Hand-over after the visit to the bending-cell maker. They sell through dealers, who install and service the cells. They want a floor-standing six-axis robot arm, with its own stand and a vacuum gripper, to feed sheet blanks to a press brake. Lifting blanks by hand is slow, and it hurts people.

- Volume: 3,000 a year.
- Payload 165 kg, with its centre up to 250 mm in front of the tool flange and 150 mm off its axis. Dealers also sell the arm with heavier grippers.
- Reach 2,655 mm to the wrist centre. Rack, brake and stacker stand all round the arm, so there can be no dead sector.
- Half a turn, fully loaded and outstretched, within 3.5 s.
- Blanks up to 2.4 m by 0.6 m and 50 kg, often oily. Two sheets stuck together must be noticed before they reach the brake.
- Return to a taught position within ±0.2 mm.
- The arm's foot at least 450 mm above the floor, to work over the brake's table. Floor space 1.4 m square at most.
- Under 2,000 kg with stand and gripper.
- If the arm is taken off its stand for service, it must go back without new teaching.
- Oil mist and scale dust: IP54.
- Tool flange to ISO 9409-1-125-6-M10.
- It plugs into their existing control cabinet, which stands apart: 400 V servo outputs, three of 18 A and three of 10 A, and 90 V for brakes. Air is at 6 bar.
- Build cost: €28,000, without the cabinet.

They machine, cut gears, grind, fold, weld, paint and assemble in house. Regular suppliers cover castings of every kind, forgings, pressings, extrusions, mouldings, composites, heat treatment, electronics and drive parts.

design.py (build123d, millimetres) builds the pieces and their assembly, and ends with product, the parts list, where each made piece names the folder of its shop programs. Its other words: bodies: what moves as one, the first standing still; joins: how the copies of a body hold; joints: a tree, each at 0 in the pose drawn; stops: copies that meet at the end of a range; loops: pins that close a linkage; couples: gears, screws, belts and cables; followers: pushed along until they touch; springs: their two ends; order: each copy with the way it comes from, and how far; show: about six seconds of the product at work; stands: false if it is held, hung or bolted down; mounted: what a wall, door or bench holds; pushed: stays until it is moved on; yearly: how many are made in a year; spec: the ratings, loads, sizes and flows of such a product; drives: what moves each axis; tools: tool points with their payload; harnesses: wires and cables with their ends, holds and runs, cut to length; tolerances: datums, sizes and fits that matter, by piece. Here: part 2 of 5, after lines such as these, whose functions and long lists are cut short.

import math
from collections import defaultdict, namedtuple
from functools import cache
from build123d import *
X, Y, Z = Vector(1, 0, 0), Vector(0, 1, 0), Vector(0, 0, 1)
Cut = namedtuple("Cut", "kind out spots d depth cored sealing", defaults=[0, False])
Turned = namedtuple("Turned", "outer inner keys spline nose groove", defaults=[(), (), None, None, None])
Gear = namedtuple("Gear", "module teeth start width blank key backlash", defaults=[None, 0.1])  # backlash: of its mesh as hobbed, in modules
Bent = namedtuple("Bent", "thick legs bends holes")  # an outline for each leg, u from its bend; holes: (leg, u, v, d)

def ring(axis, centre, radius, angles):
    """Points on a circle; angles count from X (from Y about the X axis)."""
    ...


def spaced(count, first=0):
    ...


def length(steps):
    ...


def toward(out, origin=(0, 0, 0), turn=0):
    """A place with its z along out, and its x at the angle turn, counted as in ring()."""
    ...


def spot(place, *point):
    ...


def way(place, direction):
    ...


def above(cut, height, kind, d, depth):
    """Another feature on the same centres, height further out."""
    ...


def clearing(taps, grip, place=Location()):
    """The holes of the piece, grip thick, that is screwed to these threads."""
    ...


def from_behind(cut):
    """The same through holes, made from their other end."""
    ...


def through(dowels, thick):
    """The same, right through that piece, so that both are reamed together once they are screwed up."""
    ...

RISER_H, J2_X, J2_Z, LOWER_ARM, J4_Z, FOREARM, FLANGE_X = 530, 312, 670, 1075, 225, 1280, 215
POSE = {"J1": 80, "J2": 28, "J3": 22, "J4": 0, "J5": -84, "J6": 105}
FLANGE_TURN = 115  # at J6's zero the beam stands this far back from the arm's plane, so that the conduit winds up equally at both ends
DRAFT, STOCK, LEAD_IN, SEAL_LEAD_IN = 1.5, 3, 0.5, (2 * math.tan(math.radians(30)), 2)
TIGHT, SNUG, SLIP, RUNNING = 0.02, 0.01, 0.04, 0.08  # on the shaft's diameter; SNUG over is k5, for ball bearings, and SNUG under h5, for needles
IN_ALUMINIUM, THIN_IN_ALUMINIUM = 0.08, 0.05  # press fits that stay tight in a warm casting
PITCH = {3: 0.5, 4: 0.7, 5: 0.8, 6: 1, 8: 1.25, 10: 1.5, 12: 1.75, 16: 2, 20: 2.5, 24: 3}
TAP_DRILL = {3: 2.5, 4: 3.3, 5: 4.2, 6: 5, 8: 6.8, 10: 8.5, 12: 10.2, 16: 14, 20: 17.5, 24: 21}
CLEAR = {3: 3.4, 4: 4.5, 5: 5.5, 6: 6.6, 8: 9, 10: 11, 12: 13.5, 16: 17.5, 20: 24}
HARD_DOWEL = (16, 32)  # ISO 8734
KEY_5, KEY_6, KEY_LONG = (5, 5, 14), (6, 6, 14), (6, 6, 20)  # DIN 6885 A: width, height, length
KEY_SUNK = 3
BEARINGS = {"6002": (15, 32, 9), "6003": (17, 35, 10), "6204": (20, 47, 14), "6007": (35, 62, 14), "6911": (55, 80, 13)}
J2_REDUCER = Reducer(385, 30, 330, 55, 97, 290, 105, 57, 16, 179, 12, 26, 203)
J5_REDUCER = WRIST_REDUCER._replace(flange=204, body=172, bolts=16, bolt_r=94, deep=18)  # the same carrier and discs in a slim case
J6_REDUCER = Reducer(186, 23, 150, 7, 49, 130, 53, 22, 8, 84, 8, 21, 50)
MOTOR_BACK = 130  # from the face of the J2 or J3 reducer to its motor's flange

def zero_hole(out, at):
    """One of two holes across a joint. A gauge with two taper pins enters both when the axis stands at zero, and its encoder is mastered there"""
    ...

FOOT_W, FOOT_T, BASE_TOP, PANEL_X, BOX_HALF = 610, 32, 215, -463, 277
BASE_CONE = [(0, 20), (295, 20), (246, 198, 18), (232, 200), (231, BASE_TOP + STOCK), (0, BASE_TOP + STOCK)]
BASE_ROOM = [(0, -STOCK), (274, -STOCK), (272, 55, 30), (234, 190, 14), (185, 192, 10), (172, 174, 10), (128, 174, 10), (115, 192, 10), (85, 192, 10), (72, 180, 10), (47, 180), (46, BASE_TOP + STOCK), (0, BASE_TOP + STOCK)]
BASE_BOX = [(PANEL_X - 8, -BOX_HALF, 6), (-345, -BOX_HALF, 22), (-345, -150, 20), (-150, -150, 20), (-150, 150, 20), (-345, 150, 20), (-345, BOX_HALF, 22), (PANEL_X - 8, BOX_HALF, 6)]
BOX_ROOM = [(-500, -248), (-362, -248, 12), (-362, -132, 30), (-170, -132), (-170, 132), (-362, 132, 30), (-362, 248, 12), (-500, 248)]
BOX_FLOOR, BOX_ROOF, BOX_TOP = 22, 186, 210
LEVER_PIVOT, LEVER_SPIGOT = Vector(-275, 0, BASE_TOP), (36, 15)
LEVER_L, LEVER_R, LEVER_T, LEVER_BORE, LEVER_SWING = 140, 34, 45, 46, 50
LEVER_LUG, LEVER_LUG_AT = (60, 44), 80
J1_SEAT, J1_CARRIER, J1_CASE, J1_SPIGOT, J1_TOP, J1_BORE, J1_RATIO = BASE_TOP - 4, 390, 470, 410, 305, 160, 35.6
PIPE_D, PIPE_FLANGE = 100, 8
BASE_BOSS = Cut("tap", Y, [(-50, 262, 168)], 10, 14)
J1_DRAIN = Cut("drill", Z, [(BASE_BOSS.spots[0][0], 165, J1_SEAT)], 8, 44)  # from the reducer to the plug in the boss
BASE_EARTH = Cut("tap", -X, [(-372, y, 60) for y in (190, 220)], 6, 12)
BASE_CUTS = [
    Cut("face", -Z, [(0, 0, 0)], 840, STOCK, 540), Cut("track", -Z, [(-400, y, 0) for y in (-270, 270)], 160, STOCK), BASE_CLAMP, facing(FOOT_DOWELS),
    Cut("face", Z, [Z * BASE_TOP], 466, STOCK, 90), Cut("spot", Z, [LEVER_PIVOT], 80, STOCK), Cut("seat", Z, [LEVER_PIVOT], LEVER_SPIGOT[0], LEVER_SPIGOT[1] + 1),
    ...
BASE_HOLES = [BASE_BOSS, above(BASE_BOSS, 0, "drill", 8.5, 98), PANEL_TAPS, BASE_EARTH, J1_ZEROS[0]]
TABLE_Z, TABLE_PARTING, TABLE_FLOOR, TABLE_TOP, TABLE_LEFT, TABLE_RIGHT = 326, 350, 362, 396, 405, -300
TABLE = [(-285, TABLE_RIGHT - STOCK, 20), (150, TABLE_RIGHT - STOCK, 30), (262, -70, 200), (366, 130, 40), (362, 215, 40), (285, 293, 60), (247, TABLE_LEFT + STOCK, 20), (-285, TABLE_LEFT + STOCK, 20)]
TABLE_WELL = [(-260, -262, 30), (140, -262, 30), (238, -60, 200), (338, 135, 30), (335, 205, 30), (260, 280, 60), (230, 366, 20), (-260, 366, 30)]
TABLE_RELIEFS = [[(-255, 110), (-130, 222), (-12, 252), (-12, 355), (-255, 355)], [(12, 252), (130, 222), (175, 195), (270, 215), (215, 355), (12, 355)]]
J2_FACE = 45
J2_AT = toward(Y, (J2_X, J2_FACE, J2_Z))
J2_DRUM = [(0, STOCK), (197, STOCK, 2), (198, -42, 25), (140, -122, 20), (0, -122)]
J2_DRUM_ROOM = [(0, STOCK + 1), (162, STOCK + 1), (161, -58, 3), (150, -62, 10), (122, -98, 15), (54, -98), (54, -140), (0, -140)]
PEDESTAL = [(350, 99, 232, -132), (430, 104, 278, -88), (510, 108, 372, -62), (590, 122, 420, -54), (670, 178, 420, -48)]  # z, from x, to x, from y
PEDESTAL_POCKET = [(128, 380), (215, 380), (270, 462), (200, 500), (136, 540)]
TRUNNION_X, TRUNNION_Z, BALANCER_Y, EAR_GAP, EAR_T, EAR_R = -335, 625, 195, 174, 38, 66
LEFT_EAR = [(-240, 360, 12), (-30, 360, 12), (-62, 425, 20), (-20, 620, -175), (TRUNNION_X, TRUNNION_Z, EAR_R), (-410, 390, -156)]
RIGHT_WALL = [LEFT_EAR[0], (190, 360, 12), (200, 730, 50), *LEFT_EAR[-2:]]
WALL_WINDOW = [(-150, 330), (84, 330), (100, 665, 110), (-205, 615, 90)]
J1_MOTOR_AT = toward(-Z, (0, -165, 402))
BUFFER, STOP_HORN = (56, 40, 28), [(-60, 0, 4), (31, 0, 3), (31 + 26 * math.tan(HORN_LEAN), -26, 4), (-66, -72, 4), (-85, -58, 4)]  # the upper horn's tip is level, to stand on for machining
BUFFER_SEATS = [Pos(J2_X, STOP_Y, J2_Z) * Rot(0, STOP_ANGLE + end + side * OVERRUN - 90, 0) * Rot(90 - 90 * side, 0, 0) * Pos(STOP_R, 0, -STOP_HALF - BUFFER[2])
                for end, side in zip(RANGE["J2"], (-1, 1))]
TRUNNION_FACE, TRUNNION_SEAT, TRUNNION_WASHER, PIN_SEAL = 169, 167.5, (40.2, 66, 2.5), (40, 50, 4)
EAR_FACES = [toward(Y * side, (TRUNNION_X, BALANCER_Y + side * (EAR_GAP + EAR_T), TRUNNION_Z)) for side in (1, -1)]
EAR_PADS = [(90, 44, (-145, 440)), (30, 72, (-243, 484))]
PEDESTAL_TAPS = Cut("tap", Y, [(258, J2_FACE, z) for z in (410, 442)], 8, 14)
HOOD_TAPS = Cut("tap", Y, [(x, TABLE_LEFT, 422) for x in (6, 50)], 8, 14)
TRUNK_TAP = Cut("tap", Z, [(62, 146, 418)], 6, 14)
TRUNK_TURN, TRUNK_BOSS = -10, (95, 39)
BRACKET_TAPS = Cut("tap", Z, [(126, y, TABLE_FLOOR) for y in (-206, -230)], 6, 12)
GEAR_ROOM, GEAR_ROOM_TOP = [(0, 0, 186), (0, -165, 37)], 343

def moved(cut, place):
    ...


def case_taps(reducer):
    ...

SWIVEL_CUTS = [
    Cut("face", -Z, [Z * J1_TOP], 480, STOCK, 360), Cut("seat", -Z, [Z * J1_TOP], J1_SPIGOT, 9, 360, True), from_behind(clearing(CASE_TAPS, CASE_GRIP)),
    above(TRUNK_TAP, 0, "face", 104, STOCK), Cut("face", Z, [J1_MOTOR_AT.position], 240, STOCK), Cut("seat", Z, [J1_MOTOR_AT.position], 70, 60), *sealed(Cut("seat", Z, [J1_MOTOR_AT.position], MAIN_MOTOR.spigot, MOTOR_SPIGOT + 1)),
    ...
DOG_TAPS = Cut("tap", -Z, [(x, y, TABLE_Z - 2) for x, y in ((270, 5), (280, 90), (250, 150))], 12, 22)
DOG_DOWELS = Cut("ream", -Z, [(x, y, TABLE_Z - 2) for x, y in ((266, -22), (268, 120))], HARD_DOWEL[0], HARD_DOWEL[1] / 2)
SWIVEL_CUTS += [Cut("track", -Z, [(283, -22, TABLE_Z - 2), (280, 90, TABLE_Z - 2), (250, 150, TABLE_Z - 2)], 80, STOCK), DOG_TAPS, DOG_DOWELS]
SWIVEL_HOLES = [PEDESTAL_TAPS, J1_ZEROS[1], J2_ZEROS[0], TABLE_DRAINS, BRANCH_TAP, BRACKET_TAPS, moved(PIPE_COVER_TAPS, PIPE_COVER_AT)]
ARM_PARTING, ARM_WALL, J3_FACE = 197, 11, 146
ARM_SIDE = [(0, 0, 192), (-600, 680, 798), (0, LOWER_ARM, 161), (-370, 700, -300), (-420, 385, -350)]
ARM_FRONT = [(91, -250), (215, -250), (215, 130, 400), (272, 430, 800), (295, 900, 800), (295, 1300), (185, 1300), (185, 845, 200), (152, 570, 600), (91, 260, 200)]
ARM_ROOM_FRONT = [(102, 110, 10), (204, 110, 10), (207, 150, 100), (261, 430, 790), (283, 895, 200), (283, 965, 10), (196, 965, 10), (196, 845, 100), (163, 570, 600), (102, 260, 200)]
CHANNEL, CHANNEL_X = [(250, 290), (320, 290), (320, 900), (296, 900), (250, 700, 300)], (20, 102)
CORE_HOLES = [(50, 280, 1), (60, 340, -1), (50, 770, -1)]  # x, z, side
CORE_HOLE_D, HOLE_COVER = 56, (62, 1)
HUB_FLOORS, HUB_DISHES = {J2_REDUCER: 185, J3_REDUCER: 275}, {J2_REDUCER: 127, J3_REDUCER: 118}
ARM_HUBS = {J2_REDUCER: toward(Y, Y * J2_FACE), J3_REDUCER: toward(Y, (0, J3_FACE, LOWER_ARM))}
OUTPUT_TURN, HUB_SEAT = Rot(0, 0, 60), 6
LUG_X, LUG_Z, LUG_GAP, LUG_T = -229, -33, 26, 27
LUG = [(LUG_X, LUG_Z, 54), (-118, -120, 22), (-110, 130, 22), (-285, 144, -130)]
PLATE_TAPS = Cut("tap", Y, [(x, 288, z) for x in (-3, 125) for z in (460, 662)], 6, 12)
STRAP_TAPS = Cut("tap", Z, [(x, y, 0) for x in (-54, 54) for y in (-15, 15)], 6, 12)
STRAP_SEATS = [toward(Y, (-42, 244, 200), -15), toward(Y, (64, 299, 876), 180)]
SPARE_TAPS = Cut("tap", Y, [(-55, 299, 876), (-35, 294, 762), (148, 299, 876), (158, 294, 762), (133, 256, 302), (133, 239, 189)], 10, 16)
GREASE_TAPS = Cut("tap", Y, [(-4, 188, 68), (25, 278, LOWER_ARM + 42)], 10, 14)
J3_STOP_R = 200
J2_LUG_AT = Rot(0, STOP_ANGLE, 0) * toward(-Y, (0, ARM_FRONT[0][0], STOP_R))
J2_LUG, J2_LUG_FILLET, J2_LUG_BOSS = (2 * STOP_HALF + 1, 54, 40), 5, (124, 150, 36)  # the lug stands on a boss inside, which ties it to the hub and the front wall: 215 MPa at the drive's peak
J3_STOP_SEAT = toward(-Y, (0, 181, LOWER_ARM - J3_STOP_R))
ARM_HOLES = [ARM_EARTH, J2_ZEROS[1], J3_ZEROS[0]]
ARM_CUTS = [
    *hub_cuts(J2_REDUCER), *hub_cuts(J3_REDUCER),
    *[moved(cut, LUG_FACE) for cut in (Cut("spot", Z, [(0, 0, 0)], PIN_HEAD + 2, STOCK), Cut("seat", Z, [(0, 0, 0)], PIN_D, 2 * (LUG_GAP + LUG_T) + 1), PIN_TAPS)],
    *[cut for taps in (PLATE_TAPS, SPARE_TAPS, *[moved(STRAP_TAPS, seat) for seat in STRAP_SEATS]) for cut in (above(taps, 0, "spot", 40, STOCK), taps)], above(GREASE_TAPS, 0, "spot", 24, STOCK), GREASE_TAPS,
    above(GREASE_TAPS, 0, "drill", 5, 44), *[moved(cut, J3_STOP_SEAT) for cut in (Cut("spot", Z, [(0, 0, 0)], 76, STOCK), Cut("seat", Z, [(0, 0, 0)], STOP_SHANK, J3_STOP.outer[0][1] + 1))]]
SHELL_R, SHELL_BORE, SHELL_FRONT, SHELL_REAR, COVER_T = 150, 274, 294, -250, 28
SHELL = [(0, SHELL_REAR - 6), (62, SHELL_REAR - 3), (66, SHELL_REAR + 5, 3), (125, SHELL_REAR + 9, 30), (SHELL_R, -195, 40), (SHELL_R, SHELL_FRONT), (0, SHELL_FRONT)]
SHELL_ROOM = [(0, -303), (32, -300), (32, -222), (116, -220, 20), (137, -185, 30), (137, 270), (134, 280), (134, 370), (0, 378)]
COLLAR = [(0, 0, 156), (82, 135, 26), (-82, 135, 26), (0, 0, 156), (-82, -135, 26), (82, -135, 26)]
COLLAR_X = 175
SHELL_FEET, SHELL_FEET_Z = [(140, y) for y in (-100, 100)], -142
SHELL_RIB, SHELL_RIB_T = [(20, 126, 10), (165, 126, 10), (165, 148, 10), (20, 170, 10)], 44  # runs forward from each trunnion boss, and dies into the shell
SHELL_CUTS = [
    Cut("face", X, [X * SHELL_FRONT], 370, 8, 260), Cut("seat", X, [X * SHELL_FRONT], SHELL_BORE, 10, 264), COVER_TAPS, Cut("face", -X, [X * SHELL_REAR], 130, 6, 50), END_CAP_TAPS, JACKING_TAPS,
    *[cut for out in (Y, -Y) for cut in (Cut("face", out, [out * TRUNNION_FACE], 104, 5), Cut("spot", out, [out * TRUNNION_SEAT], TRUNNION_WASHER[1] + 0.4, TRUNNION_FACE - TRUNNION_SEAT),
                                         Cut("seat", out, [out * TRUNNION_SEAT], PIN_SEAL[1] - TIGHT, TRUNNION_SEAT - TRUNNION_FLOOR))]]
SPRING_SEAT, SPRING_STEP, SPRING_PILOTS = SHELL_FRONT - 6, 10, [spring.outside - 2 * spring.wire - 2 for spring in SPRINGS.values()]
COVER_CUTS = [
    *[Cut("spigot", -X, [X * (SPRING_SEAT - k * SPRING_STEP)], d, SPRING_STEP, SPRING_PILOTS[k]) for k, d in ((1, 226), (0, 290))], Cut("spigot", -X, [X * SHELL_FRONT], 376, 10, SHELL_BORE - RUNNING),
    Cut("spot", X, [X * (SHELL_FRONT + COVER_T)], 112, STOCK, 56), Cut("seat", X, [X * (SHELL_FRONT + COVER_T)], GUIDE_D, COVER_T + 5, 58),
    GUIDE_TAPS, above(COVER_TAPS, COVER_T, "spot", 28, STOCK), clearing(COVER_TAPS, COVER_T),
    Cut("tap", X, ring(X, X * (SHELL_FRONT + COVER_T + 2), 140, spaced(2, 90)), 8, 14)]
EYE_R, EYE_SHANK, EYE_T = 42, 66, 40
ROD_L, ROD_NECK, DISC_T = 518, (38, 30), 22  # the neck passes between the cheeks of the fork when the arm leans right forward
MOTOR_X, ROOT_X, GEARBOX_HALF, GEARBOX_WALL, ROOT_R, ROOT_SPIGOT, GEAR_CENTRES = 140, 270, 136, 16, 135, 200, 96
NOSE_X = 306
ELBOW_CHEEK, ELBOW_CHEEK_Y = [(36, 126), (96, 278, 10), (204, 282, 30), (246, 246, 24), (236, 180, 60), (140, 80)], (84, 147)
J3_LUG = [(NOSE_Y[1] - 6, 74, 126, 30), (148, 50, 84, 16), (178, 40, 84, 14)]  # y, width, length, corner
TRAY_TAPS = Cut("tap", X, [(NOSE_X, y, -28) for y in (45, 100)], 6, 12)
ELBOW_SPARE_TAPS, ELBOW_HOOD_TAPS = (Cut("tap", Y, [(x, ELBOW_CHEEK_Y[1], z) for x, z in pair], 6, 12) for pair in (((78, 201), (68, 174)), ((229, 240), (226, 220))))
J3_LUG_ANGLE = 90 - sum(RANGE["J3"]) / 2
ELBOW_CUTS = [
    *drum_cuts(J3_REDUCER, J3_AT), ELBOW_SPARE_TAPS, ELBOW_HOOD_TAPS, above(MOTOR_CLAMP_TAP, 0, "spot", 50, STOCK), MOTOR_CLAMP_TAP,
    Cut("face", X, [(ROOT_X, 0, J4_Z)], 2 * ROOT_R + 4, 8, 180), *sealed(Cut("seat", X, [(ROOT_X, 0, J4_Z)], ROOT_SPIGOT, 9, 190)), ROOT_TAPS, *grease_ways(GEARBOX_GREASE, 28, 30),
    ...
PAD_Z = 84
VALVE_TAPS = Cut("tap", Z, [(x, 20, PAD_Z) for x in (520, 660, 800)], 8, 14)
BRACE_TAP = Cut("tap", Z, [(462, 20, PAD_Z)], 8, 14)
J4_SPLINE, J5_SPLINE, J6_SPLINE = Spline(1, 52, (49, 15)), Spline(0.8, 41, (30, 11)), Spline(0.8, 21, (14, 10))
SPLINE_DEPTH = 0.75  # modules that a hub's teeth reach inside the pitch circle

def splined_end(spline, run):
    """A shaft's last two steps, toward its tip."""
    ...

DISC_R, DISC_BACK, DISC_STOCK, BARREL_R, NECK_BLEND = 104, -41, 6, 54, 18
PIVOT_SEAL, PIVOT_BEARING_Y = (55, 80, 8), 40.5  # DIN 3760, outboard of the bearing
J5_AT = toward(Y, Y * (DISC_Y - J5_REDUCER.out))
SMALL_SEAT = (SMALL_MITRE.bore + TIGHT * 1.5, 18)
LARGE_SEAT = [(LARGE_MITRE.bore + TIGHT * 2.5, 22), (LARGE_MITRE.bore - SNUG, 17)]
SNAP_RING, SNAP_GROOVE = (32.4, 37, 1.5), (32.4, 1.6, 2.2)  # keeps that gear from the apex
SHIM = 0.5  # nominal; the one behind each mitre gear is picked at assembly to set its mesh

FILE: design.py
J5_INPUT_SHAFT = Turned([*splined_end(J4_SPLINE, 20)[::-1], (55 + TIGHT, 30), *LARGE_SEAT], (), [(KEY_LONG, 76)], J4_SPLINE, groove=SNAP_GROOVE)

# ---- J6 housing: a gear case on the left, and on the right the arm that the J5 reducer turns
J6_FACE, CHEEK_Y, CHEEK_FLOOR, CHEEK_TOP, GEAR_COVER_T, WRIST_CENTRES = 143, 64, 80, 106, 14, 50
J6_AT = toward(X, X * J6_FACE)
CHEEK = [(-63, 0), (-62, -62, 56), (J6_FACE + 8, -62), (J6_FACE + 8, 62), (-62, 62, 56)]
GEAR_COVER = [(-60, -60, 54), (116, -60, 30), (J6_FACE - 1, -45, 10), (J6_FACE - 1, 45, 10), (116, 60, 30), (-60, 60, 54)]
J6_BELL = [(0, 105), (33, 106, 5), (34.5, 114, 2), (44, 115.5, 10), (80, 125, 10), (90, 126.5, 4), (95, 130.5, 3), (95, J6_FACE + 8), (0, J6_FACE + 8)]
GEAR_SHAFTS = [Vector(k * WRIST_CENTRES, 0, 0) for k in range(3)]
MITRE_BOSS, MITRE_ROOM = [(0, 2), (20, 4, 10), (34, 14, 10), (34, CHEEK_FLOOR), (0, CHEEK_FLOOR)], 56  # round the front mitre pair
# Grease goes in at that pair, through the J6 reducer's carrier, and out at the plug in the rim of its case
J6_INLET, J6_OUTLET = Cut("tap", Z, [GEAR_SHAFTS[2] + Vector(0, 46, 38)], 10, 14), Cut("tap", Y, [(0, J6_REDUCER.flange / 2, 14)], 10, 12)
J5_ARM_Y = J5_AT.position.Y
GEAR_COVER_TAPS = Cut("tap", Y, [(x, CHEEK_TOP, side * z) for x, z in ((-46, 26), (22, 51), (69, 51), (132, 39)) for side in (-1, 1)], 6, 12)
GEAR_COVER_DOWELS = Cut("ream", Y, [(-8, CHEEK_TOP, 48), (102, CHEEK_TOP, -48)], 6, 8)  # reamed through the screwed-on cover, filled and painted over
COVER_SHIM = (26, 32 - 0.2, SHIM - 0.1)  # picked to leave each gear shaft 0.1 of float
# J5's torque crosses this land on two dowels, which bear 3950 N m; their holes are reamed through arm and housing together
LAND_X, LAND_BACK, LAND_HALF, LAND_PITCH, LAND_DOWEL = 126, DISC_R + 4, 60, 25, 47
J5_ARM_TAPS, J5_ARM_GRIP = Cut("tap", -Y, [(LAND_X, J5_ARM_Y, k * LAND_PITCH) for k in (-1, 0, 1)], 12, 26), 25
J5_ARM_DOWELS = Cut("ream", -Y, [(LAND_X, J5_ARM_Y, side * LAND_DOWEL) for side in (-1, 1)], HARD_DOWEL[0], HARD_DOWEL[1] / 2)
J6_ZEROS = zero_hole(Z, (137, 0, 95)), zero_hole(Y, (0, 93, 7))
# Each bevel shaft is built up in a steel sleeve, whose seat lets the mitre gear pass. The bores close by 0.02 as the sleeves are pressed in
SLEEVE_D, SLEEVE_FLANGE, SLEEVE_BORE = 58, 4, (BEARINGS["6204"][1] - SNUG, 22)
SLEEVE_HEAD = [(62 - 0.2, SLEEVE_FLANGE), (SLEEVE_D + THIN_IN_ALUMINIUM, 12)]
# The pivot sleeve carries the left bearing of J5, so it has a second seat: a collar round its spur gear, with a window for the idler
GEAR_CASE, PIVOT_COLLAR, PIVOT_BORE = 64, 22, 56
PIVOT = Turned([(GEAR_CASE + THIN_IN_ALUMINIUM, PIVOT_COLLAR - 1), (SLEEVE_HEAD[0][0], SLEEVE_FLANGE + 1), SLEEVE_HEAD[1], (PIVOT_SEAL[0] + SNUG, 25.5)],
               [(PIVOT_BORE, PIVOT_COLLAR), SLEEVE_BORE, (44, 19.5)], nose=(1, 2))  # hardened and ground under the seal's lip
PIVOT_WINDOW = Cut("slot", -Z, [X * 16, X * 32], 40, PIVOT_COLLAR)
BEVEL_SLEEVE = Turned([*SLEEVE_HEAD, (55, 10)], [SLEEVE_BORE, (42, 4)])
GEAR_Y, BEVEL_BEARING_Y = CHEEK_FLOOR + 4, CHEEK_FLOOR - SLEEVE_BORE[1]
J6_HOUSING_CUTS = [
    Cut("face", X, [X * J6_FACE], 304, 6), Cut("seat", X, [X * J6_FACE], J6_REDUCER.body, J6_REDUCER.back + 1, sealing=True), Cut("seat", X, [X * (J6_FACE - J6_REDUCER.back - 1)], MITRE_ROOM, 23), moved(case_taps(J6_REDUCER), J6_AT),
    Cut("track", Y, [(x, CHEEK_TOP, z) for x, z in ((-60, -32), (145, -32), (145, 32), (-60, 32))], 80, 6), Cut("slot", Y, [p + Y * CHEEK_TOP for p in GEAR_SHAFTS[1:]], GEAR_CASE, CHEEK_TOP - CHEEK_FLOOR),
    Cut("seat", Y, [Y * CHEEK_TOP], GEAR_CASE, CHEEK_TOP - CHEEK_FLOOR),
    *[Cut(kind, Y, [p + Y * (CHEEK_FLOOR - SLEEVE_FLANGE) for p in GEAR_SHAFTS[::2]], d, depth) for kind, d, depth in (("spot", 62, SLEEVE_FLANGE), ("seat", SLEEVE_D, 14))],
    Cut("seat", Y, [GEAR_SHAFTS[1] + Y * CHEEK_FLOOR], 32, 9), Cut("spot", Y, [GEAR_SHAFTS[1] + Y * (CHEEK_FLOOR - 10)], 26, 1),
    Cut("spot", Y, [GEAR_SHAFTS[2] + Y * 18], MITRE_ROOM, 44), Cut("spot", Y, [GEAR_SHAFTS[2] + Y * 13], 46, 5), GEAR_COVER_TAPS, GEAR_COVER_DOWELS,
    Cut("track", -Y, [(LAND_X, J5_ARM_Y, z) for z in (-LAND_HALF, LAND_HALF)], 63, 6), J5_ARM_TAPS, J5_ARM_DOWELS]
COVER_GRIP = 8
COVER_PLUGS = Cut("tap", Y, [(x, CHEEK_TOP + GEAR_COVER_T, 22) for x in (-18, 118)], 6, GEAR_COVER_T + 3)
GEAR_COVER_CUTS = [Cut("face", -Y, [(42, CHEEK_TOP, 0)], 240, STOCK), Cut("seat", -Y, [p + Y * CHEEK_TOP for p in GEAR_SHAFTS], 32, 9 + SHIM), through(GEAR_COVER_DOWELS, GEAR_COVER_T),
                   clearing(GEAR_COVER_TAPS, GEAR_COVER_T), above(GEAR_COVER_TAPS, COVER_GRIP, "spot", 11, GEAR_COVER_T - COVER_GRIP), COVER_PLUGS]
J5_ARM = [(0, 0, J5_REDUCER.flange / 2), (112, -LAND_HALF - 56, -55), (J6_FACE - 10, 10 - LAND_HALF, 10), (J6_FACE - 10, LAND_HALF - 10, 10), (112, LAND_HALF + 56, -55)]
J5_CAP_H = 43
WRIST_GREASE = Cut("tap", -Y, [(0, J5_ARM_Y - J5_CAP_H + 1, z) for z in (-60, 60)], 10, 12)
J5_ARM_CUTS = [Cut("face", Y, [Y * J5_ARM_Y], 316, STOCK, 155), Cut("seat", Y, [Y * J5_ARM_Y], J5_REDUCER.body, J5_REDUCER.back + 1, 158, True), moved(case_taps(J5_REDUCER), J5_AT),
               Cut("track", -Y, [(LAND_X + 11, J5_ARM_Y - J5_ARM_GRIP, z) for z in (-LAND_HALF, LAND_HALF)], 50, STOCK), from_behind(clearing(J5_ARM_TAPS, J5_ARM_GRIP)), through(J5_ARM_DOWELS, J5_ARM_GRIP + STOCK),
               above(WRIST_GREASE, 0, "spot", 20, STOCK), WRIST_GREASE]
WRIST_GEAR = Gear(2, 25, 0, 18, Turned([(54, 18), (32, 3)], [(20, 21)]), KEY_6, 0.06)
GEAR_SPACER = Turned([(27, 12)], [(20.1, 12)])  # from a bevel shaft's inner ring to its gear
BEVEL_SHAFT = Turned([SMALL_SEAT, (26, 21), (20 + SNUG, 48), (15 + SNUG, 9)], (), [(KEY_5, 9), (KEY_LONG, 76)])
# The idler's gear stops on a collar, 4 clear of the lower bearing, of which the shaft touches the inner ring only
IDLER_SHAFT = Turned([(15 + SNUG, 9), (19, 2), (25, 2), (20 + TIGHT, 22), (15 + SNUG, 9)], (), [(KEY_LONG, 24)])
# ISO 9409-1-125-6-M10: 160 h8 rim, 80 H7 recess, 10 H7 dowel hole
TOOL_RECESS = 80
TOOL_FLANGE = Turned([(186, 15), (160 - SLIP, 7)], [(J6_REDUCER.carrier, 3), (40, 11), (TOOL_RECESS, 8)])
TOOL_TAPS = Cut("tap", Z, ring(Z, (0, 0, 0), 62.5, spaced(6, 30)), 10, 23)
TOOL_DOWEL = Cut("ream", Z, ring(Z, (0, 0, 0), 62.5, [0]), 10, 10)
FLANGE_GRIP = 8

# ---- Vacuum beam: z runs out of the flange, y along the beam, x toward the side with the tubes
ADAPTER_H, ADAPTER_FLANGE = 48, 10
ADAPTER = Turned([(TOOL_RECESS - SLIP, 6), (148, ADAPTER_FLANGE), (126, ADAPTER_H - ADAPTER_FLANGE)], [(40, ADAPTER_H + 6)])
SADDLE_TAPS, SADDLE_GRIP = Cut("tap", Z, ring(Z, Z * ADAPTER_H, 38, spaced(4, 45)), 10, 20), 6
SADDLE_DOWELS = Cut("ream", Z, ring(Z, Z * ADAPTER_H, 41, spaced(2, 90)), 12, 12)
SADDLE_L, SADDLE_W, SADDLE_H, SADDLE_WEB, SADDLE_PLAY = 250, 104, 52, 17, 0.3
BEAM, BEAM_L, BEAM_TOP = 80, 2152, ADAPTER_H + SADDLE_WEB
SLOT_PITCH, SLOT_LIP = 40, 4.5
T_SLOT = [(-4.1, 0), (-4.1, SLOT_LIP), (-10, SLOT_LIP), (-10, 7.5), (-5, 12.5), (5, 12.5), (10, 7.5), (10, SLOT_LIP), (4.1, SLOT_LIP), (4.1, 0)]  # slot 8
BEAM_VOID = [(36, -6.5), (36, 6.5), (30.5, 6.5), (24.5, 12.5), (12.5, 12.5), (12.5, 24.5), (6.5, 30.5)]  # a quarter
END_TAPS, END_PLATE_T = Cut("tap", Z, ring(Z, (0, 0, 0), SLOT_PITCH / math.sqrt(2), spaced(4, 45)), 8, 20), 4
SADDLE_SCREWS = (-88, -37, 37, 88)
CUP_PITCH, CUP_D, CUP_H, HOLDER_H, HOLDER_W, HOLDER_L, HOLDER_FOOT = 295, 92, 35, 42, 24, 32, (64, 8)
CUPS_Y = [(k - 3.5) * CUP_PITCH for k in range(8)]
CUP_PORT, TUBE_PORT = Cut("tap", Z, [Z * HOLDER_H], 12, 15), Cut("tap", Y, [(0, HOLDER_L / 2, 21)], 10, 13)
DETECTOR_Y, DISTRIBUTOR_Y, TOOL_HOLDER_Y, SENSORS_Y = 585, -188, -320, (932, -952)
DETECTOR, DISTRIBUTOR, SENSOR = (104, 146, 70, 24, -15), (70, 76, 36, 4, 16), (56, 30, 22, 4, 0)  # width, height, depth, corner, offset from the slot
PROBE_CUP, PROBE = 6, (8, 34, 16, 28)  # the detector's probe (bore, outside, from, to) stands in the bell of the next cup, whose vacuum draws the sheet on to its face
TIE_MOUNT, TIES_Y = (20, 18, 6), {k: CUPS_Y[k] + math.copysign(15, CUPS_Y[k]) for k in (1, 2, 4, 5, 6)}
FITTING_L, ELBOW_MOUTH = 20, toward(X, (20, 0, 14))

# ---- Sheet metal
TRUNK_CLAMP, BRANCH_CLAMP, MOTOR_CLAMP = (92, 36, 46, 43, 28, 19), (67, 30, 37, 36, 18, 9), (67, 30, 37, 36, 18, 11)  # twin cable clamps: width, length, height, pitch, bores
WRAP_BORE, WRAP_D = 50, 52  # the cover round the arm's harness


def tie_holes(leg, u, v):
    """For the tie that lashes the harness to a sheet."""
    return [(leg, u + across, v, 8) for across in (-14, 14)]


TONGUE_ROOT, TONGUE_RAKE, TONGUE_W = 32, 40, 28  # the tray's tongue points the harness up and out, over the lower arm


def on_tongue(along, across):
    p = Vector(-across, along).rotate(Axis.Z, TONGUE_RAKE)
    return p.X, TONGUE_ROOT + p.Y


TONGUE_EDGES = [[(0, TONGUE_ROOT - side * TONGUE_W / 2 / math.sin(math.radians(TONGUE_RAKE))), *[on_tongue(along, side * (TONGUE_W / 2 + head)) for along, head in ((106, 0), (114, 4), (124, 4))]] for side in (1, -1)]
STRAP_TIE, HOOD_TIE, TRAY_TIE = (2, 37, 65), (1, 48, -76), (0, *on_tongue(98, 0))  # leg, u, v
BRANCH_BRACKET = Bent(3, [[(0, -22), (30, -22), (30, 22), (0, 22)], [(0, -22), (14, -22), (70, -101), (143, -101), (143, -63), (14, 22), (0, 22)]], [90], [(1, 108, -83, 6.6)])
ARM_PLATE, ARM_PLATE_T = (152, 226), 3
STRAP_FOOT = [(0, -28), (22, -28), (22, 28), (0, 28)]
STRAP_H = 46
STRAP_SIDE = [(0, -28), (12, -28), (STRAP_H - 8, 40), (STRAP_H, 40), (STRAP_H, 90), (STRAP_H - 18, 90), (8, 28), (0, 28)]
STRAP = Bent(2, [STRAP_FOOT, STRAP_SIDE, [(0, 40), (74, 40), (74, 90), (0, 90)], [(STRAP_H - u, v) for u, v in STRAP_SIDE], STRAP_FOOT],
             [90, -90, -90, 90], [(0, 11, -15, 6.6), (0, 11, 15, 6.6), (4, 11, -15, 6.6), (4, 11, 15, 6.6), *tie_holes(*STRAP_TIE)])
HOOD_SLOPE = 16
HOOD = Bent(3, [[(0, -92), (108, -87), (108, 87), (56, 128)], [(0, -87), (92, -87), (92, 87), (0, 87)]], [90], tie_holes(*HOOD_TIE))
TRAY = Bent(2, [[(0, -10), (92, -10), (92, 130), (0, 130), *TONGUE_EDGES[1], *TONGUE_EDGES[0][::-1]], [(0, -10), (130, -10), (130, 130), (0, 130)], [(0, -10), (85, -10), (85, 130), (0, 130)]], [-45, -52], [])
ELBOW_HOOD = Bent(2, [[(0, 0), (38, 0), (38, 172), (24, 172), (4, 90)], [(0, 94), (24, 104), (24, 164), (0, 172)]], [-90], [])  # keeps the harness off the forearm's screws
VALVE_BRACKET = Bent(4, [[(0, -175), (50, -175), (50, 175), (0, 175)], [(0, -175), (146, -175), (146, 175), (0, 175)]], [90],
                     [(1, u, v, 6) for u in (14, 30) for v in (-120, 120)])
VALVE_BLOCK, VALVE_BLOCK_X, VALVE_BLOCK_Z, BUS_NODE = (220, 88, 70), 600, 398, (40, 99)
VALVE_BLOCK_TAPS = Cut("tap", -Z, [(x, y, 0) for x in (-95, 95) for y in (-30, 30)], 6, 12)
DECK_Z = J4_Z + GEARBOX_HALF + 10
DECK = Bent(4, [[(0, -345), (95, -345), (95, -30), (0, -30)], [(0, -345), (40, -345), (225, -445), (225, 400), (150, 170), (0, -30)], [(0, -445), (60, -445), (60, 400), (0, 400)]], [48, -48], [])
DECK_TAPS = Cut("tap", Z, [(x, y, DECK_Z) for x in (162, 240) for y in (-5, 45)], 8, 14)
ELBOW_CUTS += [*[Cut("track", Z, DECK_TAPS.spots[k:k + 2], 63, 5) for k in (0, 2)], DECK_TAPS]
BRACE = Bent(4, [[(0, -20), (36, -20), (36, 20), (0, 20)], [(0, -20), (105, -20), (105, 20), (0, 20)], [(0, -20), (60, -20), (60, 20), (0, 20)]], [32.35, -32.35], [])
CONDUIT_D, CONDUIT_RISE = 54, 58
DECK_HOLDERS = [(0, 48, 312, 0), (2, 30, -70, 20), (2, 30, 415, 85)]  # leg, u, -v, and how far each is turned to the right
HOLDER_PLATE, TOOL_HOLDER_YAW = Bent(4, [[(0, -35), (64, -35), (64, 35), (0, 35)], [(0, -35), (76, -26), (76, 26), (0, 35)]], [45], []), 60
HOLDER_TAPS = Cut("tap", -Z, [(0, y, 0) for y in (-11, 11)], 6, 12)


# ================ Features that many pieces share; each works on the part that is being built
def rounded(corners, radius=0):
    """A face through corners (u, v), or (u, v, radius) where one is rounded."""
    points, stops = [Vector(c[0], c[1]) for c in corners], []
    for k, (corner, p) in enumerate(zip(corners, points)):
        r = corner[2] if len(corner) > 2 else radius
        a, b = (points[k - 1] - p).normalized(), (points[(k + 1) % len(points)] - p).normalized()
        half = math.radians(a.get_angle(b)) / 2
        stops.append([p + a * (r / math.tan(half)), p + (a + b).normalized() * (r / math.sin(half) - r), p + b * (r / math.tan(half))] if r else [p])
    return joined(stops)


def joined(stops):
    """A face through single points and three-point arcs, with straights between them."""
    edges = []
    for stop, following in zip(stops, stops[1:] + stops[:1]):
        if len(stop) == 3:
            edges.append(Edge.make_three_point_arc(*stop))
        if (stop[-1] - following[0]).length > 1e-6:
            edges.append(Edge.make_line(stop[-1], following[0]))
    face = Face(Wire(edges))
    return face if face.normal_at().Z > 0 else -face


def belt(circles):
    """A face bounded by arcs (u, v, radius) and their tangents, anticlockwise; a negative radius is hollow."""
    normals = [math.atan2(b[1] - a[1], b[0] - a[0]) - math.acos((a[2] - b[2]) / math.dist(a[:2], b[:2])) for a, b in zip(circles, circles[1:] + circles[:1])]
    stops = []
    for k, (u, v, r) in enumerate(circles):
        sweep = (normals[k] - normals[k - 1]) % math.copysign(math.tau, r)
        stops.append([Vector(u + r * math.cos(normals[k - 1] + sweep * t), v + r * math.sin(normals[k - 1] + sweep * t)) for t in (0, 0.5, 1)])
    return joined(stops)


def oblong(width, height, radius=0, at=(0, 0)):
    return rounded([(at[0] + a * width / 2, at[1] + b * height / 2) for a, b in ((-1, -1), (1, -1), (1, 1), (-1, 1))], radius)


def disc(d, at=(0, 0)):
    return Face(Wire.make_circle(d / 2, Plane((*at, 0))))


def polygon(flats, sides, radius=0):
    return rounded([(p.X, p.Y) for p in ring(Z, (0, 0, 0), flats / 2 / math.cos(math.pi / sides), spaced(sides, 180 / sides))], radius)


def prism(shape, low, high, axis=Z, parting=None, edges=(0, 0), draft=DRAFT):
    """A solid from low to high along an axis, drafted away from a parting, with the edges of its two ends rounded. Along X the shape is (y, z), along Y (x, z)."""
    if axis.Y:
        low, high, edges, parting = -high, -low, edges[::-1], None if parting is None else -parting
    with BuildPart() as body:
        if parting is None:
            extrude(Pos(0, 0, low) * shape, high - low, dir=Z)
        else:
            for end in {low, high} - {parting}:
                half = Solid.extrude(Pos(0, 0, parting) * shape, Z * (end - parting))
                add(half.draft(half.faces().filter_by(Plane.XY, reverse=True), Plane(Z * parting, z_dir=Z * (end - parting)), draft))
        for end, radius in zip((0, -1), edges):
            if radius:
                fillet(body.faces().sort_by(Axis.Z)[end].edges(), radius)
    return (Plane.YZ if axis.X else Plane.XZ if axis.Y else Plane.XY).location * body.part


def spin(corners, place=Location(), mode=Mode.ADD):
    """Revolves corners (r, z) about the place's z."""
    revolve(place * Plane.XZ.location * rounded(corners), Axis(place.position, way(place, Z)), mode=mode)


def push(shape, low, high, place=Location(), mode=Mode.ADD):
    """Extrudes a face from low to high along the place's z."""
    extrude(place * Pos(0, 0, low) * shape, high - low, dir=way(place, Z), mode=mode)


def sleeve(bore, outside, low, high, mode=Mode.ADD):
    spin([(bore / 2, low), (outside / 2, low), (outside / 2, high), (bore / 2, high)], mode=mode)


def spun(corners, place=Location()):
    return place * Solid.revolve(Plane.XZ.location * rounded(corners), 360, Axis.Z)


def blend(solid, radius):
    """Joins a solid, with a fillet along the seam."""
    add(solid)
    fillet(edges(Select.NEW), radius)


def footed(solid, level, radius):
    """A solid with a fillet where it rises from a floor at that level."""
    with BuildPart() as body:
        push(disc(2000), level - 60, level)
        blend(solid, radius)
        split(bisect_by=Plane.XY.offset(level + 0.2))
        extrude(body.faces().group_by(Axis.Z)[0], 3)
    return body.part


def bosses(taps, d, height):
    """Cast cones under tapped holes, with stock on top."""
    add([toward(taps.out, Vector(p) - taps.out * height) * Solid.make_cone(d / 2 + height / 8, d / 2, height + STOCK) for p in taps.spots])


def drilled_depth(cut):
    """How deep the drill's full diameter goes for a thread or a reamer."""
    return cut.depth + (3 * PITCH[cut.d] if cut.kind == "tap" else 2)


def pilot(cut):
    return TAP_DRILL[cut.d] if cut.kind == "tap" else cut.d - 0.2


def swept(cut):
    """The room that a machined feature takes."""
    r, depth, point = cut.d / 2, cut.depth, math.tan(math.radians(20))
    if cut.kind in ("track", "slot"):
        ends = [(Vector(a), Vector(b)) for a, b in zip(cut.spots, cut.spots[1:])]
        return [Solid.extrude(Plane((a + b) / 2, b - a, cut.out).location * oblong((b - a).length + cut.d, cut.d, r), cut.out * (depth + 1 if cut.kind == "track" else -depth)) for a, b in ends]
    if cut.kind in ("tap", "ream"):
        core, deep = pilot(cut) / 2, drilled_depth(cut)
        corners = [(0, 0), (r, 0), (r, -depth), (core, -depth), (core, -deep), (0, -deep - core * point)]
    elif cut.kind == "drill":
        corners = [(0, 0), (r, 0), (r, -depth), (0, -depth - r * point)]
    elif cut.kind == "seat":
        rise, run = SEAL_LEAD_IN if cut.sealing else (LEAD_IN, LEAD_IN)
        corners = [(0, 0), (r + rise, 0), (r, -run), (r, -depth), (0, -depth)]
    else:
        inner, height = 0 if cut.kind == "face" else cut.cored / 2, -depth if cut.kind == "back" else depth + 1
        corners = [(inner, 0), (r, 0), (r, height), (inner, height)]
    return [spun(corners, toward(cut.out, p)) for p in cut.spots]


def machine(*cuts):
    for small in (False, True):
        if rooms := [room for cut in cuts if (cut.kind in ("drill", "tap", "ream")) == small for room in swept(cut)]:
            add(rooms, mode=Mode.SUBTRACT)


def contour(steps, side=1, nose=None):
    """Corners (r, z) of turned steps, outside (1) or inside (-1), with a lead-in on each edge that stands out."""
    corners, z = [], 0
    for k, (d, run) in enumerate(steps):
        drops = [side * (d - steps[n][0]) / 2 if 0 <= n < len(steps) else 1 for n in (k - 1, k + 1)]
        first, last = (LEAD_IN if drop > 0.9 else 0 for drop in drops)
        corners += [(d / 2 - side * first, z)] * bool(first) + [(d / 2, z + first), (d / 2, z + run - last)] + [(d / 2 - side * last, z + run)] * bool(last)
        z += run
    return corners[:-2] + [(d / 2, z - nose[1]), (d / 2 - nose[0], z)] if nose else corners


def key_floor(shaft, z):
    """How far the floor of the key seat at z lies from the axis."""
    return next(round(d) for k, (d, _) in enumerate(shaft.outer) if length(shaft.outer[:k + 1]) > z) / 2 - KEY_SUNK


def key_place(shaft, z):
    return toward(X, (key_floor(shaft, z), 0, z), 90)


def spline_span(shaft):
    """From where to where a shaft's spline runs."""
    total = length(shaft.outer)
    return (0, shaft.outer[0][1]) if shaft.outer[1] == shaft.spline.neck else (total - shaft.outer[-1][1], total)


def spline_hole(spline):
    return toothed(spline.module, spline.teeth, 0, 1.25, SPLINE_DEPTH + 0.05)


def turn(shape):
    spin(contour(shape.outer, 1, shape.nose) + (contour(shape.inner, -1) or [(0, 0), (0, length(shape.outer))])[::-1])
    if shape.groove:
        d, width, land = shape.groove
        sleeve(d, max(shape.outer)[0] + 1, length(shape.outer) - land - width, length(shape.outer) - land, Mode.SUBTRACT)
    for (width, height, run), z in shape.keys:
        push(oblong(run, width, width / 2), 0, height, key_place(shape, z), Mode.SUBTRACT)
    if shape.spline and shape.spline.neck in shape.outer:
        cut_teeth(shape.spline.module, shape.spline.teeth, *spline_span(shape))
    elif shape.spline:
        push(spline_hole(shape.spline), 0, length(shape.outer), mode=Mode.SUBTRACT)


def keyway_top(bore, key):
    return bore / 2 - KEY_SUNK + key[1] + 0.3


def keyway(bore, key, low, high):
    top = keyway_top(bore, key)
    push(oblong(top, key[0], at=(top / 2, 0)), low, high, mode=Mode.SUBTRACT)


SPLINE_THIN, MITRE_THIN = 0.02, 0.05  # what each tooth is thinner than half its pitch


# The spur meshes have 0.25 of backlash at J1, 0.2 in the elbow and 0.12 in the wrist. That is 0.34, 0.27 and 0.16 of radial room for growth in the quench,
# out-of-round and the pilots' play, and 0.2 minutes of arc at J1, J4 and J5; the whole J6 train has 1.4 at most.
def tooth_thinning(gear):
    return gear.backlash * gear.module / 2


def flank(module, teeth, backlash, count, addendum=1, dedendum=1.25):
    """(radius, half angle) up an involute flank of 20 degrees."""
    pitch = module * teeth / 2
    base, root, tip = pitch * math.cos(math.radians(20)), pitch - dedendum * module, pitch + addendum * module
    roll = lambda r: math.sqrt(max(r / base, 1) ** 2 - 1) - math.acos(min(base / r, 1))
    low = max(base, root)
    return [(r, (math.pi * module - 2 * backlash) / 4 / pitch + roll(pitch) - roll(r)) for r in [root] + [low + (tip - low) * k / (count - 1) for k in range(count)]]


def polar(r, angle):
    return Vector(r * math.cos(angle), r * math.sin(angle))


def toothed(module, teeth, backlash, *heights):
    (root, foot), *rise = flank(module, teeth, backlash, 3, *heights)
    stops = []
    for middle in map(math.radians, spaced(teeth)):
        stops += [[polar(root, middle - foot)], [polar(r, middle - a) for r, a in rise], [polar(r, middle + a) for r, a in rise[::-1]], [polar(root, middle + foot)]]
    return joined(stops)


def cut_teeth(module, teeth, low, high, thin=SPLINE_THIN):
    push(disc(module * (teeth + 4)) - toothed(module, teeth, thin), low, high, mode=Mode.SUBTRACT)


def spur(gear):
    turn(gear.blank)
    cut_teeth(gear.module, gear.teeth, gear.start, gear.start + gear.width, tooth_thinning(gear))
    if gear.key:
        keyway(gear.blank.inner[0][0], gear.key, 0, length(gear.blank.outer))


def leg_places(sheet):
    """Where each leg of a bent sheet lies; the inside radius is one thickness."""
    places = [Location()]
    for outline, angle in zip(sheet.legs, sheet.bends):
        centre = 2 * sheet.thick if angle > 0 else -sheet.thick
        places.append(places[-1] * Pos(max(u for u, _ in outline), 0, centre) * Rot(0, -angle, 0) * Pos(0, 0, -centre))
    return places


def leg_outline(sheet, k):
    """A leg with its free corners rounded."""
    end = max(u for u, _ in sheet.legs[k])
    return rounded([(u, v, 0 if (u == 0 and k) or (u == end and k < len(sheet.bends)) else 4) for u, v in sheet.legs[k]])


def pierced(sheet, place, *threads):
    """The sheet with a hole over each of these threads."""
    holes = list(sheet.holes)
    for taps in threads:
        for p in taps.spots:
            leg, at = min(((k, spot((place * leg).inverse(), *p)) for k, leg in enumerate(leg_places(sheet))), key=lambda pair: abs(pair[1].Z))
            holes.append((leg, at.X, at.Y, CLEAR[taps.d]))
    return sheet._replace(holes=holes)


def fold(sheet):
    places = leg_places(sheet)
    for k, place in enumerate(places):
        if k:
            angle, across = sheet.bends[k - 1], [v for u, v in sheet.legs[k] if u == 0]
            edge = place * Plane.YZ.location * oblong(max(across) - min(across), sheet.thick, at=(sum(across) / 2, sheet.thick / 2))
            revolve(edge, Axis(spot(place, 0, 0, 2 * sheet.thick if angle > 0 else -sheet.thick), way(place, Y if angle > 0 else -Y)), abs(angle))
        push(leg_outline(sheet, k), 0, sheet.thick, place)
    for leg, u, v, d in sheet.holes:
        push(disc(d, (u, v)), 0, sheet.thick, places[leg], Mode.SUBTRACT)


# ================ Where the links and the sheet-metal pieces lie
BASE = Pos(0, 0, RISER_H) * Rot(0, 0, 90)
SWIVEL = BASE * Rot(0, 0, POSE["J1"])
ARM = SWIVEL * Pos(J2_X, 0, J2_Z) * Rot(0, POSE["J2"], 0)
ELBOW = ARM * Pos(0, 0, LOWER_ARM) * Rot(0, -POSE["J3"], 0)
J4_LINE = ELBOW * Pos(0, 0, J4_Z)
WRIST = J4_LINE * Pos(FOREARM, 0, 0) * Rot(POSE["J4"], 0, 0)
HAND = WRIST * Rot(0, -POSE["J5"], 0)
TOOL = HAND * toward(X, X * FLANGE_X, POSE["J6"] - FLANGE_TURN)
ROD_LINE = spot(SWIVEL.inverse() * ARM, LUG_X, 0, LUG_Z) - Vector(TRUNNION_X, 0, TRUNNION_Z)
BALANCER = SWIVEL * Pos(TRUNNION_X, BALANCER_Y, TRUNNION_Z) * Rot(0, -math.degrees(math.atan2(ROD_LINE.Z, ROD_LINE.X)), 0)
DISC_X = ROD_LINE.length - EYE_SHANK - ROD_L
SPRING_FITTED = SPRING_SEAT - DISC_X

STRAP_AT = Pos(-65, 0, 0)
HOOD_AT = Plane((85, TABLE_LEFT, 492), ring(Y, (0, 0, 0), 1, [90 + HOOD_SLOPE])[0], Y).location * Pos(-114, 0, 0) * Rot(180, 0, 0) * Pos(0, 0, -HOOD.thick)
HOOD = pierced(HOOD, HOOD_AT, HOOD_TAPS)
BRANCH_BRACKET_AT = Plane((140, -218, TABLE_FLOOR), -X, Z).location

BRANCH_BRACKET = pierced(BRANCH_BRACKET, BRANCH_BRACKET_AT, BRACKET_TAPS)
TRAY_AT = Plane((NOSE_X, 0, 36), -Z, X).location
TRAY = pierced(TRAY, TRAY_AT, TRAY_TAPS)
ELBOW_HOOD_AT = Plane((217, ELBOW_CHEEK_Y[1], 211), Z, Y).location
ELBOW_HOOD = pierced(ELBOW_HOOD, ELBOW_HOOD_AT, ELBOW_HOOD_TAPS)
VALVE_BRACKET_AT = Plane((660, 44, J4_Z + PAD_Z), -Y, Z).location
VALVE_BLOCK_AT = toward(Y, (VALVE_BLOCK_X, -10, VALVE_BLOCK_Z))
VALVE_BRACKET = pierced(VALVE_BRACKET, VALVE_BRACKET_AT, moved(VALVE_TAPS, Pos(0, 0, J4_Z)), moved(VALVE_BLOCK_TAPS, VALVE_BLOCK_AT))
DECK = DECK._replace(legs=[[(u, -v) for u, v in leg] for leg in DECK.legs])
DECK_AT = Plane((0, 68, DECK_Z), -Y, Z).location
HOLDERS_AT = [Pos(spot(DECK_AT * leg_places(DECK)[leg], u, v, DECK.thick)) * Rot(0, 0, -yaw) for leg, u, v, yaw in DECK_HOLDERS]
DECK = pierced(DECK, DECK_AT, DECK_TAPS, *[moved(HOLDER_TAPS, at) for at in HOLDERS_AT])
BRACE_AT = Plane((478, 20, J4_Z + PAD_Z), -X, Z).location
BRACE = pierced(BRACE, BRACE_AT, moved(BRACE_TAP, Pos(0, 0, J4_Z)), moved(HOLDER_TAPS, HOLDERS_AT[0]))


# ================ Castings: the skin as the pattern gives it, the room that the core leaves, then the machining
@cache
def base_skin():
    with BuildPart() as skin:
        add(prism(oblong(FOOT_W, FOOT_W, 40), -STOCK, FOOT_T, parting=-STOCK, edges=(0, 5)))
        blend(spun(BASE_CONE), 8)
        add(prism(oblong(44, 50, 10, (BASE_BOSS.spots[0][0], 238)), 100, 190, parting=100, edges=(0, 6)))
        add(prism(rounded(BASE_BOX), -STOCK, BOX_TOP, parting=-STOCK, edges=(0, 5)))
        blend(prism(oblong(90, 170, 20, (-295, 0)), BOX_TOP - 5, BASE_TOP + STOCK, parting=BOX_TOP - 5), 4)
        for side in (-1, 1):
            lug = oblong(*LEVER_LUG, 6, (-LEVER_LUG_AT, side * (LEVER_R + LEVER_LUG[1] / 2 - STOCK)))
            add(Pos(LEVER_PIVOT) * Rot(0, 0, -side * LEVER_SWING) * prism(lug, -10, LEVER_T, parting=-10, edges=(0, 3)))
        split(bisect_by=Plane.YZ.offset(PANEL_X))
    return skin.part


@cache
def base_room():
    with BuildPart() as room:
        spin(BASE_ROOM)
        add(prism(rounded(BOX_ROOM), BOX_FLOOR, BOX_ROOF, edges=(5, 5)))
        # inside: a rib round the drain, a boss under the lever's pivot, and a pad for the earth leads
        add(prism(oblong(24, 110, 11, (J1_DRAIN.spots[0][0], 205)), 156, 196, parting=196, edges=(5, 0)), mode=Mode.SUBTRACT)
        add(prism(disc(50, (LEVER_PIVOT.X, 0)), BOX_ROOF - 40, BOX_ROOF + 1, parting=BOX_ROOF + 1, edges=(4, 0)), mode=Mode.SUBTRACT)
        x, y, z = sum(map(Vector, BASE_EARTH.spots), Vector()) / 2
        add(prism(oblong(52, 24, 8, (y, z)), x, x + 12, X, x + 12), mode=Mode.SUBTRACT)
    return room.part


@cache
def make_base():
    with BuildPart() as base:
        add(base_skin())
        add(base_room(), mode=Mode.SUBTRACT)
        machine(*BASE_CUTS, *BASE_HOLES)
    return base.part


def drum(corners):
    """The bowl behind a J2 or J3 reducer, with its ribs and the pad for the motor."""
    rim = corners[1][0]
    with BuildPart() as bowl:
        spin(corners)
        blend(prism(oblong(180, 180, 22), -MOTOR_BACK - STOCK, -105, parting=-105), 4)
        add([Rot(0, 0, a) * prism(rounded([(rim - 60, -30), (rim - 3, -30), (rim - 7, -119, 36), (rim - 70, -120)]), -7, 7, Y, edges=(4, 4)) for a in spaced(8, 22.5)])
    return bowl.part


@cache
def swivel_skin():
    with BuildPart() as skin:
        add(prism(rounded(TABLE), TABLE_Z, TABLE_TOP, parting=TABLE_PARTING, edges=(0, 8)))
        add(prism(rounded(TABLE_WELL), TABLE_FLOOR, TABLE_TOP + 1, parting=TABLE_TOP + 1, edges=(6, 0)), mode=Mode.SUBTRACT)
        blend(prism(disc(J1_CASE + 6), J1_TOP - STOCK, TABLE_Z + 1, parting=TABLE_Z + 1), 5)
        add([prism(rounded(relief, 14), TABLE_Z - 1, TABLE_FLOOR - 14, parting=TABLE_Z - 1, edges=(0, 6)) for relief in TABLE_RELIEFS], mode=Mode.SUBTRACT)
        add(footed(prism(oblong(184, 184, 26, (0, J1_MOTOR_AT.position.Y)), TABLE_FLOOR - 5, J1_MOTOR_AT.position.Z + STOCK, parting=TABLE_FLOOR - 5), TABLE_FLOOR, 8))
        add(prism(oblong(180, 50, 4, (0, -252)), TABLE_FLOOR - 5, TABLE_TOP - 1, parting=TABLE_FLOOR - 5))  # joins the motor's boss to the rim
        add(toward(Z, TRUNK_TAP.spots[0], TRUNK_TURN) * prism(oblong(*TRUNK_BOSS, 4), -60, STOCK, parting=-60))
        bosses(DOG_TAPS, 36, 6)
        bosses(DOG_DOWELS, 30, 6)
        add(prism(oblong(80, 26, 6, (28, TABLE_LEFT - 11)), TABLE_TOP - 12, 438, parting=TABLE_TOP - 12, edges=(0, 4)))
        # the J2 drum on its pedestal, and the two ears that carry the balancer
        add(Solid.make_loft([(Pos(0, 0, z) * oblong(x1 - x0, J2_FACE - 8 - y, 24, ((x0 + x1) / 2, (J2_FACE - 8 + y) / 2))).outer_wire() for z, x0, x1, y in PEDESTAL]))
        add(prism(rounded(PEDESTAL_POCKET, 24), -150, -14, Y, -150, (0, 12)), mode=Mode.SUBTRACT)
        add(J2_AT * drum(J2_DRUM))
        left, right = BALANCER_Y + EAR_GAP, BALANCER_Y - EAR_GAP
        blend(prism(belt(LEFT_EAR), left, left + EAR_T - 4, Y, edges=(8, 8)), 3)
        add(footed(prism(belt(RIGHT_WALL) - rounded(WALL_WINDOW), right - EAR_T + 4, right, Y, edges=(8, 8)), TABLE_FLOOR, 6))
        for face in EAR_FACES:
            spin([(0, -10), (58, -10), (54, STOCK), (0, STOCK)], face)
        add(prism(oblong(30, 104, 6, (PEDESTAL_TAPS.spots[0][0], 406)), 0, J2_FACE, Y, edges=(3, 3)))
        for width, height, at in EAR_PADS:
            add(prism(oblong(width, height, 8, at), left + 10, left + EAR_T - 2, Y, edges=(0, 1.5)))
        for seat, side in zip(BUFFER_SEATS, (-1, 1)):
            add(seat * prism(rounded(STOP_HORN), *sorted((-side * 56, side * 21)), Y, edges=(3, 3)) - J2_AT * prism(disc(J2_REDUCER.flange + 16), 0, 60))
        add(prism(belt(GEAR_ROOM), J1_TOP - STOCK, GEAR_ROOM_TOP, parting=J1_TOP - STOCK, edges=(0, 2)), mode=Mode.SUBTRACT)
        add(prism(disc(PIPE_D), GEAR_ROOM_TOP - 1, TABLE_FLOOR + 1, parting=GEAR_ROOM_TOP - 1), mode=Mode.SUBTRACT)
        spin(J2_DRUM_ROOM, J2_AT, Mode.SUBTRACT)
    return skin.part


@cache
def make_swivel_body():
    with BuildPart() as body:
        add(swivel_skin())
        machine(*SWIVEL_CUTS, *SWIVEL_HOLES)
    return body.part


def hub_dishes(reducer):
    """The hollows of a hub: for the screw heads outside, and for the reducer inside."""
    floor, skirt, r = HUB_FLOORS[reducer] - ARM_HUBS[reducer].position.Y + STOCK, reducer.body / 2 + 6, HUB_DISHES[reducer]
    return [spun([(0, floor - 12), (r - 72, floor - 12, 8), (r - 58, floor, 8), (r, floor, 3), (r + 20, floor + 30), (r + 26, 260), (0, 260)], ARM_HUBS[reducer]),
            spun([(0, reducer.out + 2), (44, reducer.out + 2), (48, reducer.out - HUB_SEAT - STOCK), (skirt, reducer.out - HUB_SEAT - STOCK, 1.5), (skirt + 3, 0), (0, 0)], ARM_HUBS[reducer])]


@cache
def arm_skin():
    with BuildPart() as skin:
        add(prism(belt(ARM_SIDE), 80, 305, Y, ARM_PARTING))
        add(prism(rounded(ARM_FRONT), -300, 300, X), mode=Mode.INTERSECT)
        for side, radius in ((1, 16), (-1, 9)):
            sheet = [face for face in skin.faces() if face.normal_at().Y * side > 0.9]
            fillet([e for face in sheet for e in face.edges() if sum(e in other.edges() for other in sheet) == 1], radius)
        add(prism(rounded(CHANNEL), *CHANNEL_X, X, edges=(8, 8)) & prism(oblong(CHANNEL_X[1] - CHANNEL_X[0], 700, 5, (sum(CHANNEL_X) / 2, 600)), 240, 322, Y, 322), mode=Mode.SUBTRACT)
        # the fork for the balancer's rod
        outer, inner = BALANCER_Y + LUG_GAP, BALANCER_Y - LUG_GAP
        add(prism(belt(LUG), inner - LUG_T, outer + LUG_T + STOCK, Y, ARM_PARTING, (8, 5)))
        add([dish for reducer in ARM_HUBS for dish in hub_dishes(reducer)], mode=Mode.SUBTRACT)
        bosses(PLATE_TAPS, 22, 24)
        bosses(SPARE_TAPS, 30, 18)
        bosses(GREASE_TAPS, 20, 18)
        for seat in STRAP_SEATS:
            bosses(moved(STRAP_TAPS, seat), 20, 26)
        add(J2_LUG_AT * footed(prism(oblong(*J2_LUG[:2], 6), -5, J2_LUG[2], parting=-5, edges=(0, 4)), 0, J2_LUG_FILLET))
        add(J3_STOP_SEAT * prism(disc(70), -12, STOCK, parting=-12))
    return skin.part


@cache
def arm_room():
    with BuildPart() as room:
        add(prism(belt([(x, z, r - ARM_WALL) for x, z, r in ARM_SIDE]), 80, 305, Y, ARM_PARTING))
        add(prism(rounded(ARM_ROOM_FRONT), -300, 300, X), mode=Mode.INTERSECT)
        add(prism(oblong(CHANNEL_X[1] - CHANNEL_X[0] + 2 * ARM_WALL, 700, 20, (sum(CHANNEL_X) / 2, 670)), CHANNEL[0][0] - ARM_WALL, 322, Y, 322, (8, 0)), mode=Mode.SUBTRACT)
        add([place * prism(disc(reducer.body + 10 + 2 * ARM_WALL), -100, 300) for reducer, place in ARM_HUBS.items()], mode=Mode.SUBTRACT)
        add(prism(oblong(70, 130, 34, (0, LOWER_ARM - J3_STOP_R + 30)), 150, 224, Y, 150, (0, 8)), mode=Mode.SUBTRACT)  # a boss for the J3 stop
        add(J2_LUG_AT * prism(oblong(*J2_LUG_BOSS[:2], 20, (18, -20)), -J2_LUG_BOSS[2], 0, parting=0, edges=(10, 0)), mode=Mode.SUBTRACT)
        for x, z, side in CORE_HOLES:
            add(prism(disc(CORE_HOLE_D, (x, z)), *((205, 290) if side > 0 else (60, 215)), Y, 205 if side > 0 else 215))
    return room.part


@cache
def fork_room():
    with BuildPart() as room:
        add(prism(oblong(260, 380, 20, (-230, 0)), BALANCER_Y - LUG_GAP, BALANCER_Y + LUG_GAP, Y, ARM_PARTING))
        add(prism(belt([(x, z, r + 3) for x, z, r in ARM_SIDE]), 80, 305, Y, ARM_PARTING), mode=Mode.SUBTRACT)
        add(prism(disc(2 * EYE_R + 10, (LUG_X, LUG_Z)), BALANCER_Y - LUG_GAP, BALANCER_Y + LUG_GAP, Y))
    return room.part


@cache
def make_lower_arm():
    with BuildPart() as arm:
        add(arm_skin())
        add([arm_room(), fork_room()], mode=Mode.SUBTRACT)
        machine(*ARM_CUTS, *ARM_HOLES)
    return arm.part


@cache
def shell_skin():
    with BuildPart() as skin:
        add(prism(belt(COLLAR), COLLAR_X - 20, SHELL_FRONT + 10, X))
        spin([(0, COLLAR_X - 15), (SHELL_R - 5, COLLAR_X - 10), (190, COLLAR_X + 40), (190, SHELL_FRONT + 2), (0, SHELL_FRONT + 8)], toward(X), Mode.INTERSECT)
        blend(spun(SHELL, toward(X, turn=90)), 10)
        for out in (Y, -Y):
            blend(spun([(0, 120), (66, 120), (48, TRUNNION_FACE + 3), (0, TRUNNION_FACE + 5)], toward(out)), 15)
        for turn in spaced(2):
            blend(Rot(turn, 0, 0) * prism(rounded(SHELL_RIB), -SHELL_RIB_T / 2, SHELL_RIB_T / 2, parting=0, edges=(8, 8)), 8)
        for at in SHELL_FEET:
            add(prism(oblong(36, 36, 10, at), SHELL_FEET_Z, -60, parting=-60, edges=(4, 0)))
    return skin.part


@cache
def make_balancer_shell():
    with BuildPart() as shell:
        add(shell_skin())
        spin(SHELL_ROOM, toward(X), Mode.SUBTRACT)
        machine(*SHELL_CUTS)
    return shell.part


@cache
def cover_skin():
    with BuildPart() as skin:
        add(prism(belt(COLLAR), SHELL_FRONT - STOCK, SHELL_FRONT + COVER_T + 2, X, SHELL_FRONT - STOCK, (0, 9)))
        blend(prism(disc(SHELL_BORE + 2 * STOCK), SHELL_FRONT - 6 - STOCK, SHELL_FRONT, X, SHELL_FRONT), 3)
        for k, d in enumerate(SPRING_PILOTS):
            blend(prism(disc(d + 2 * STOCK), SPRING_SEAT - min((k + 1) * SPRING_STEP + STOCK, 2 * SPRING_STEP), SPRING_SEAT, X, SPRING_SEAT), 3)
        spin([(0, -30), (69, -30), (63, -4, 5), (31, -4), (31, -STOCK), (32, COVER_T + 3), (0, COVER_T + 3)], toward(X, X * SHELL_FRONT), Mode.SUBTRACT)
    return skin.part


@cache
def make_balancer_cover():
    with BuildPart() as cover:
        add(cover_skin())
        machine(*COVER_CUTS)
    return cover.part


def recess(corners, face, depth, floor):
    """A pocket in a face that looks left, with sloping sides and a rounded floor of that share of its mouth."""
    mouth = Plane.XZ.location * rounded(corners)
    with BuildPart() as pocket:
        loft([Pos(Y * (face + 1)) * mouth, Pos(Y * (face - depth) + mouth.center() * (1 - floor)) * Plane.XZ.location * rounded([[size * floor for size in corner] for corner in corners])], ruled=True)
        fillet(pocket.faces().sort_by(Axis.Y)[0].edges(), 4)
    return pocket.part


def j3_lug():
    with BuildPart() as lug:
        loft([Pos(Y * y) * Plane.XZ.location * oblong(*sizes, (J3_STOP_R - 4, 0)) for y, *sizes in J3_LUG], ruled=True)
        fillet(lug.faces().sort_by(Axis.Y)[-1].edges(), 8)
    return Rot(0, -J3_LUG_ANGLE, 0) * lug.part
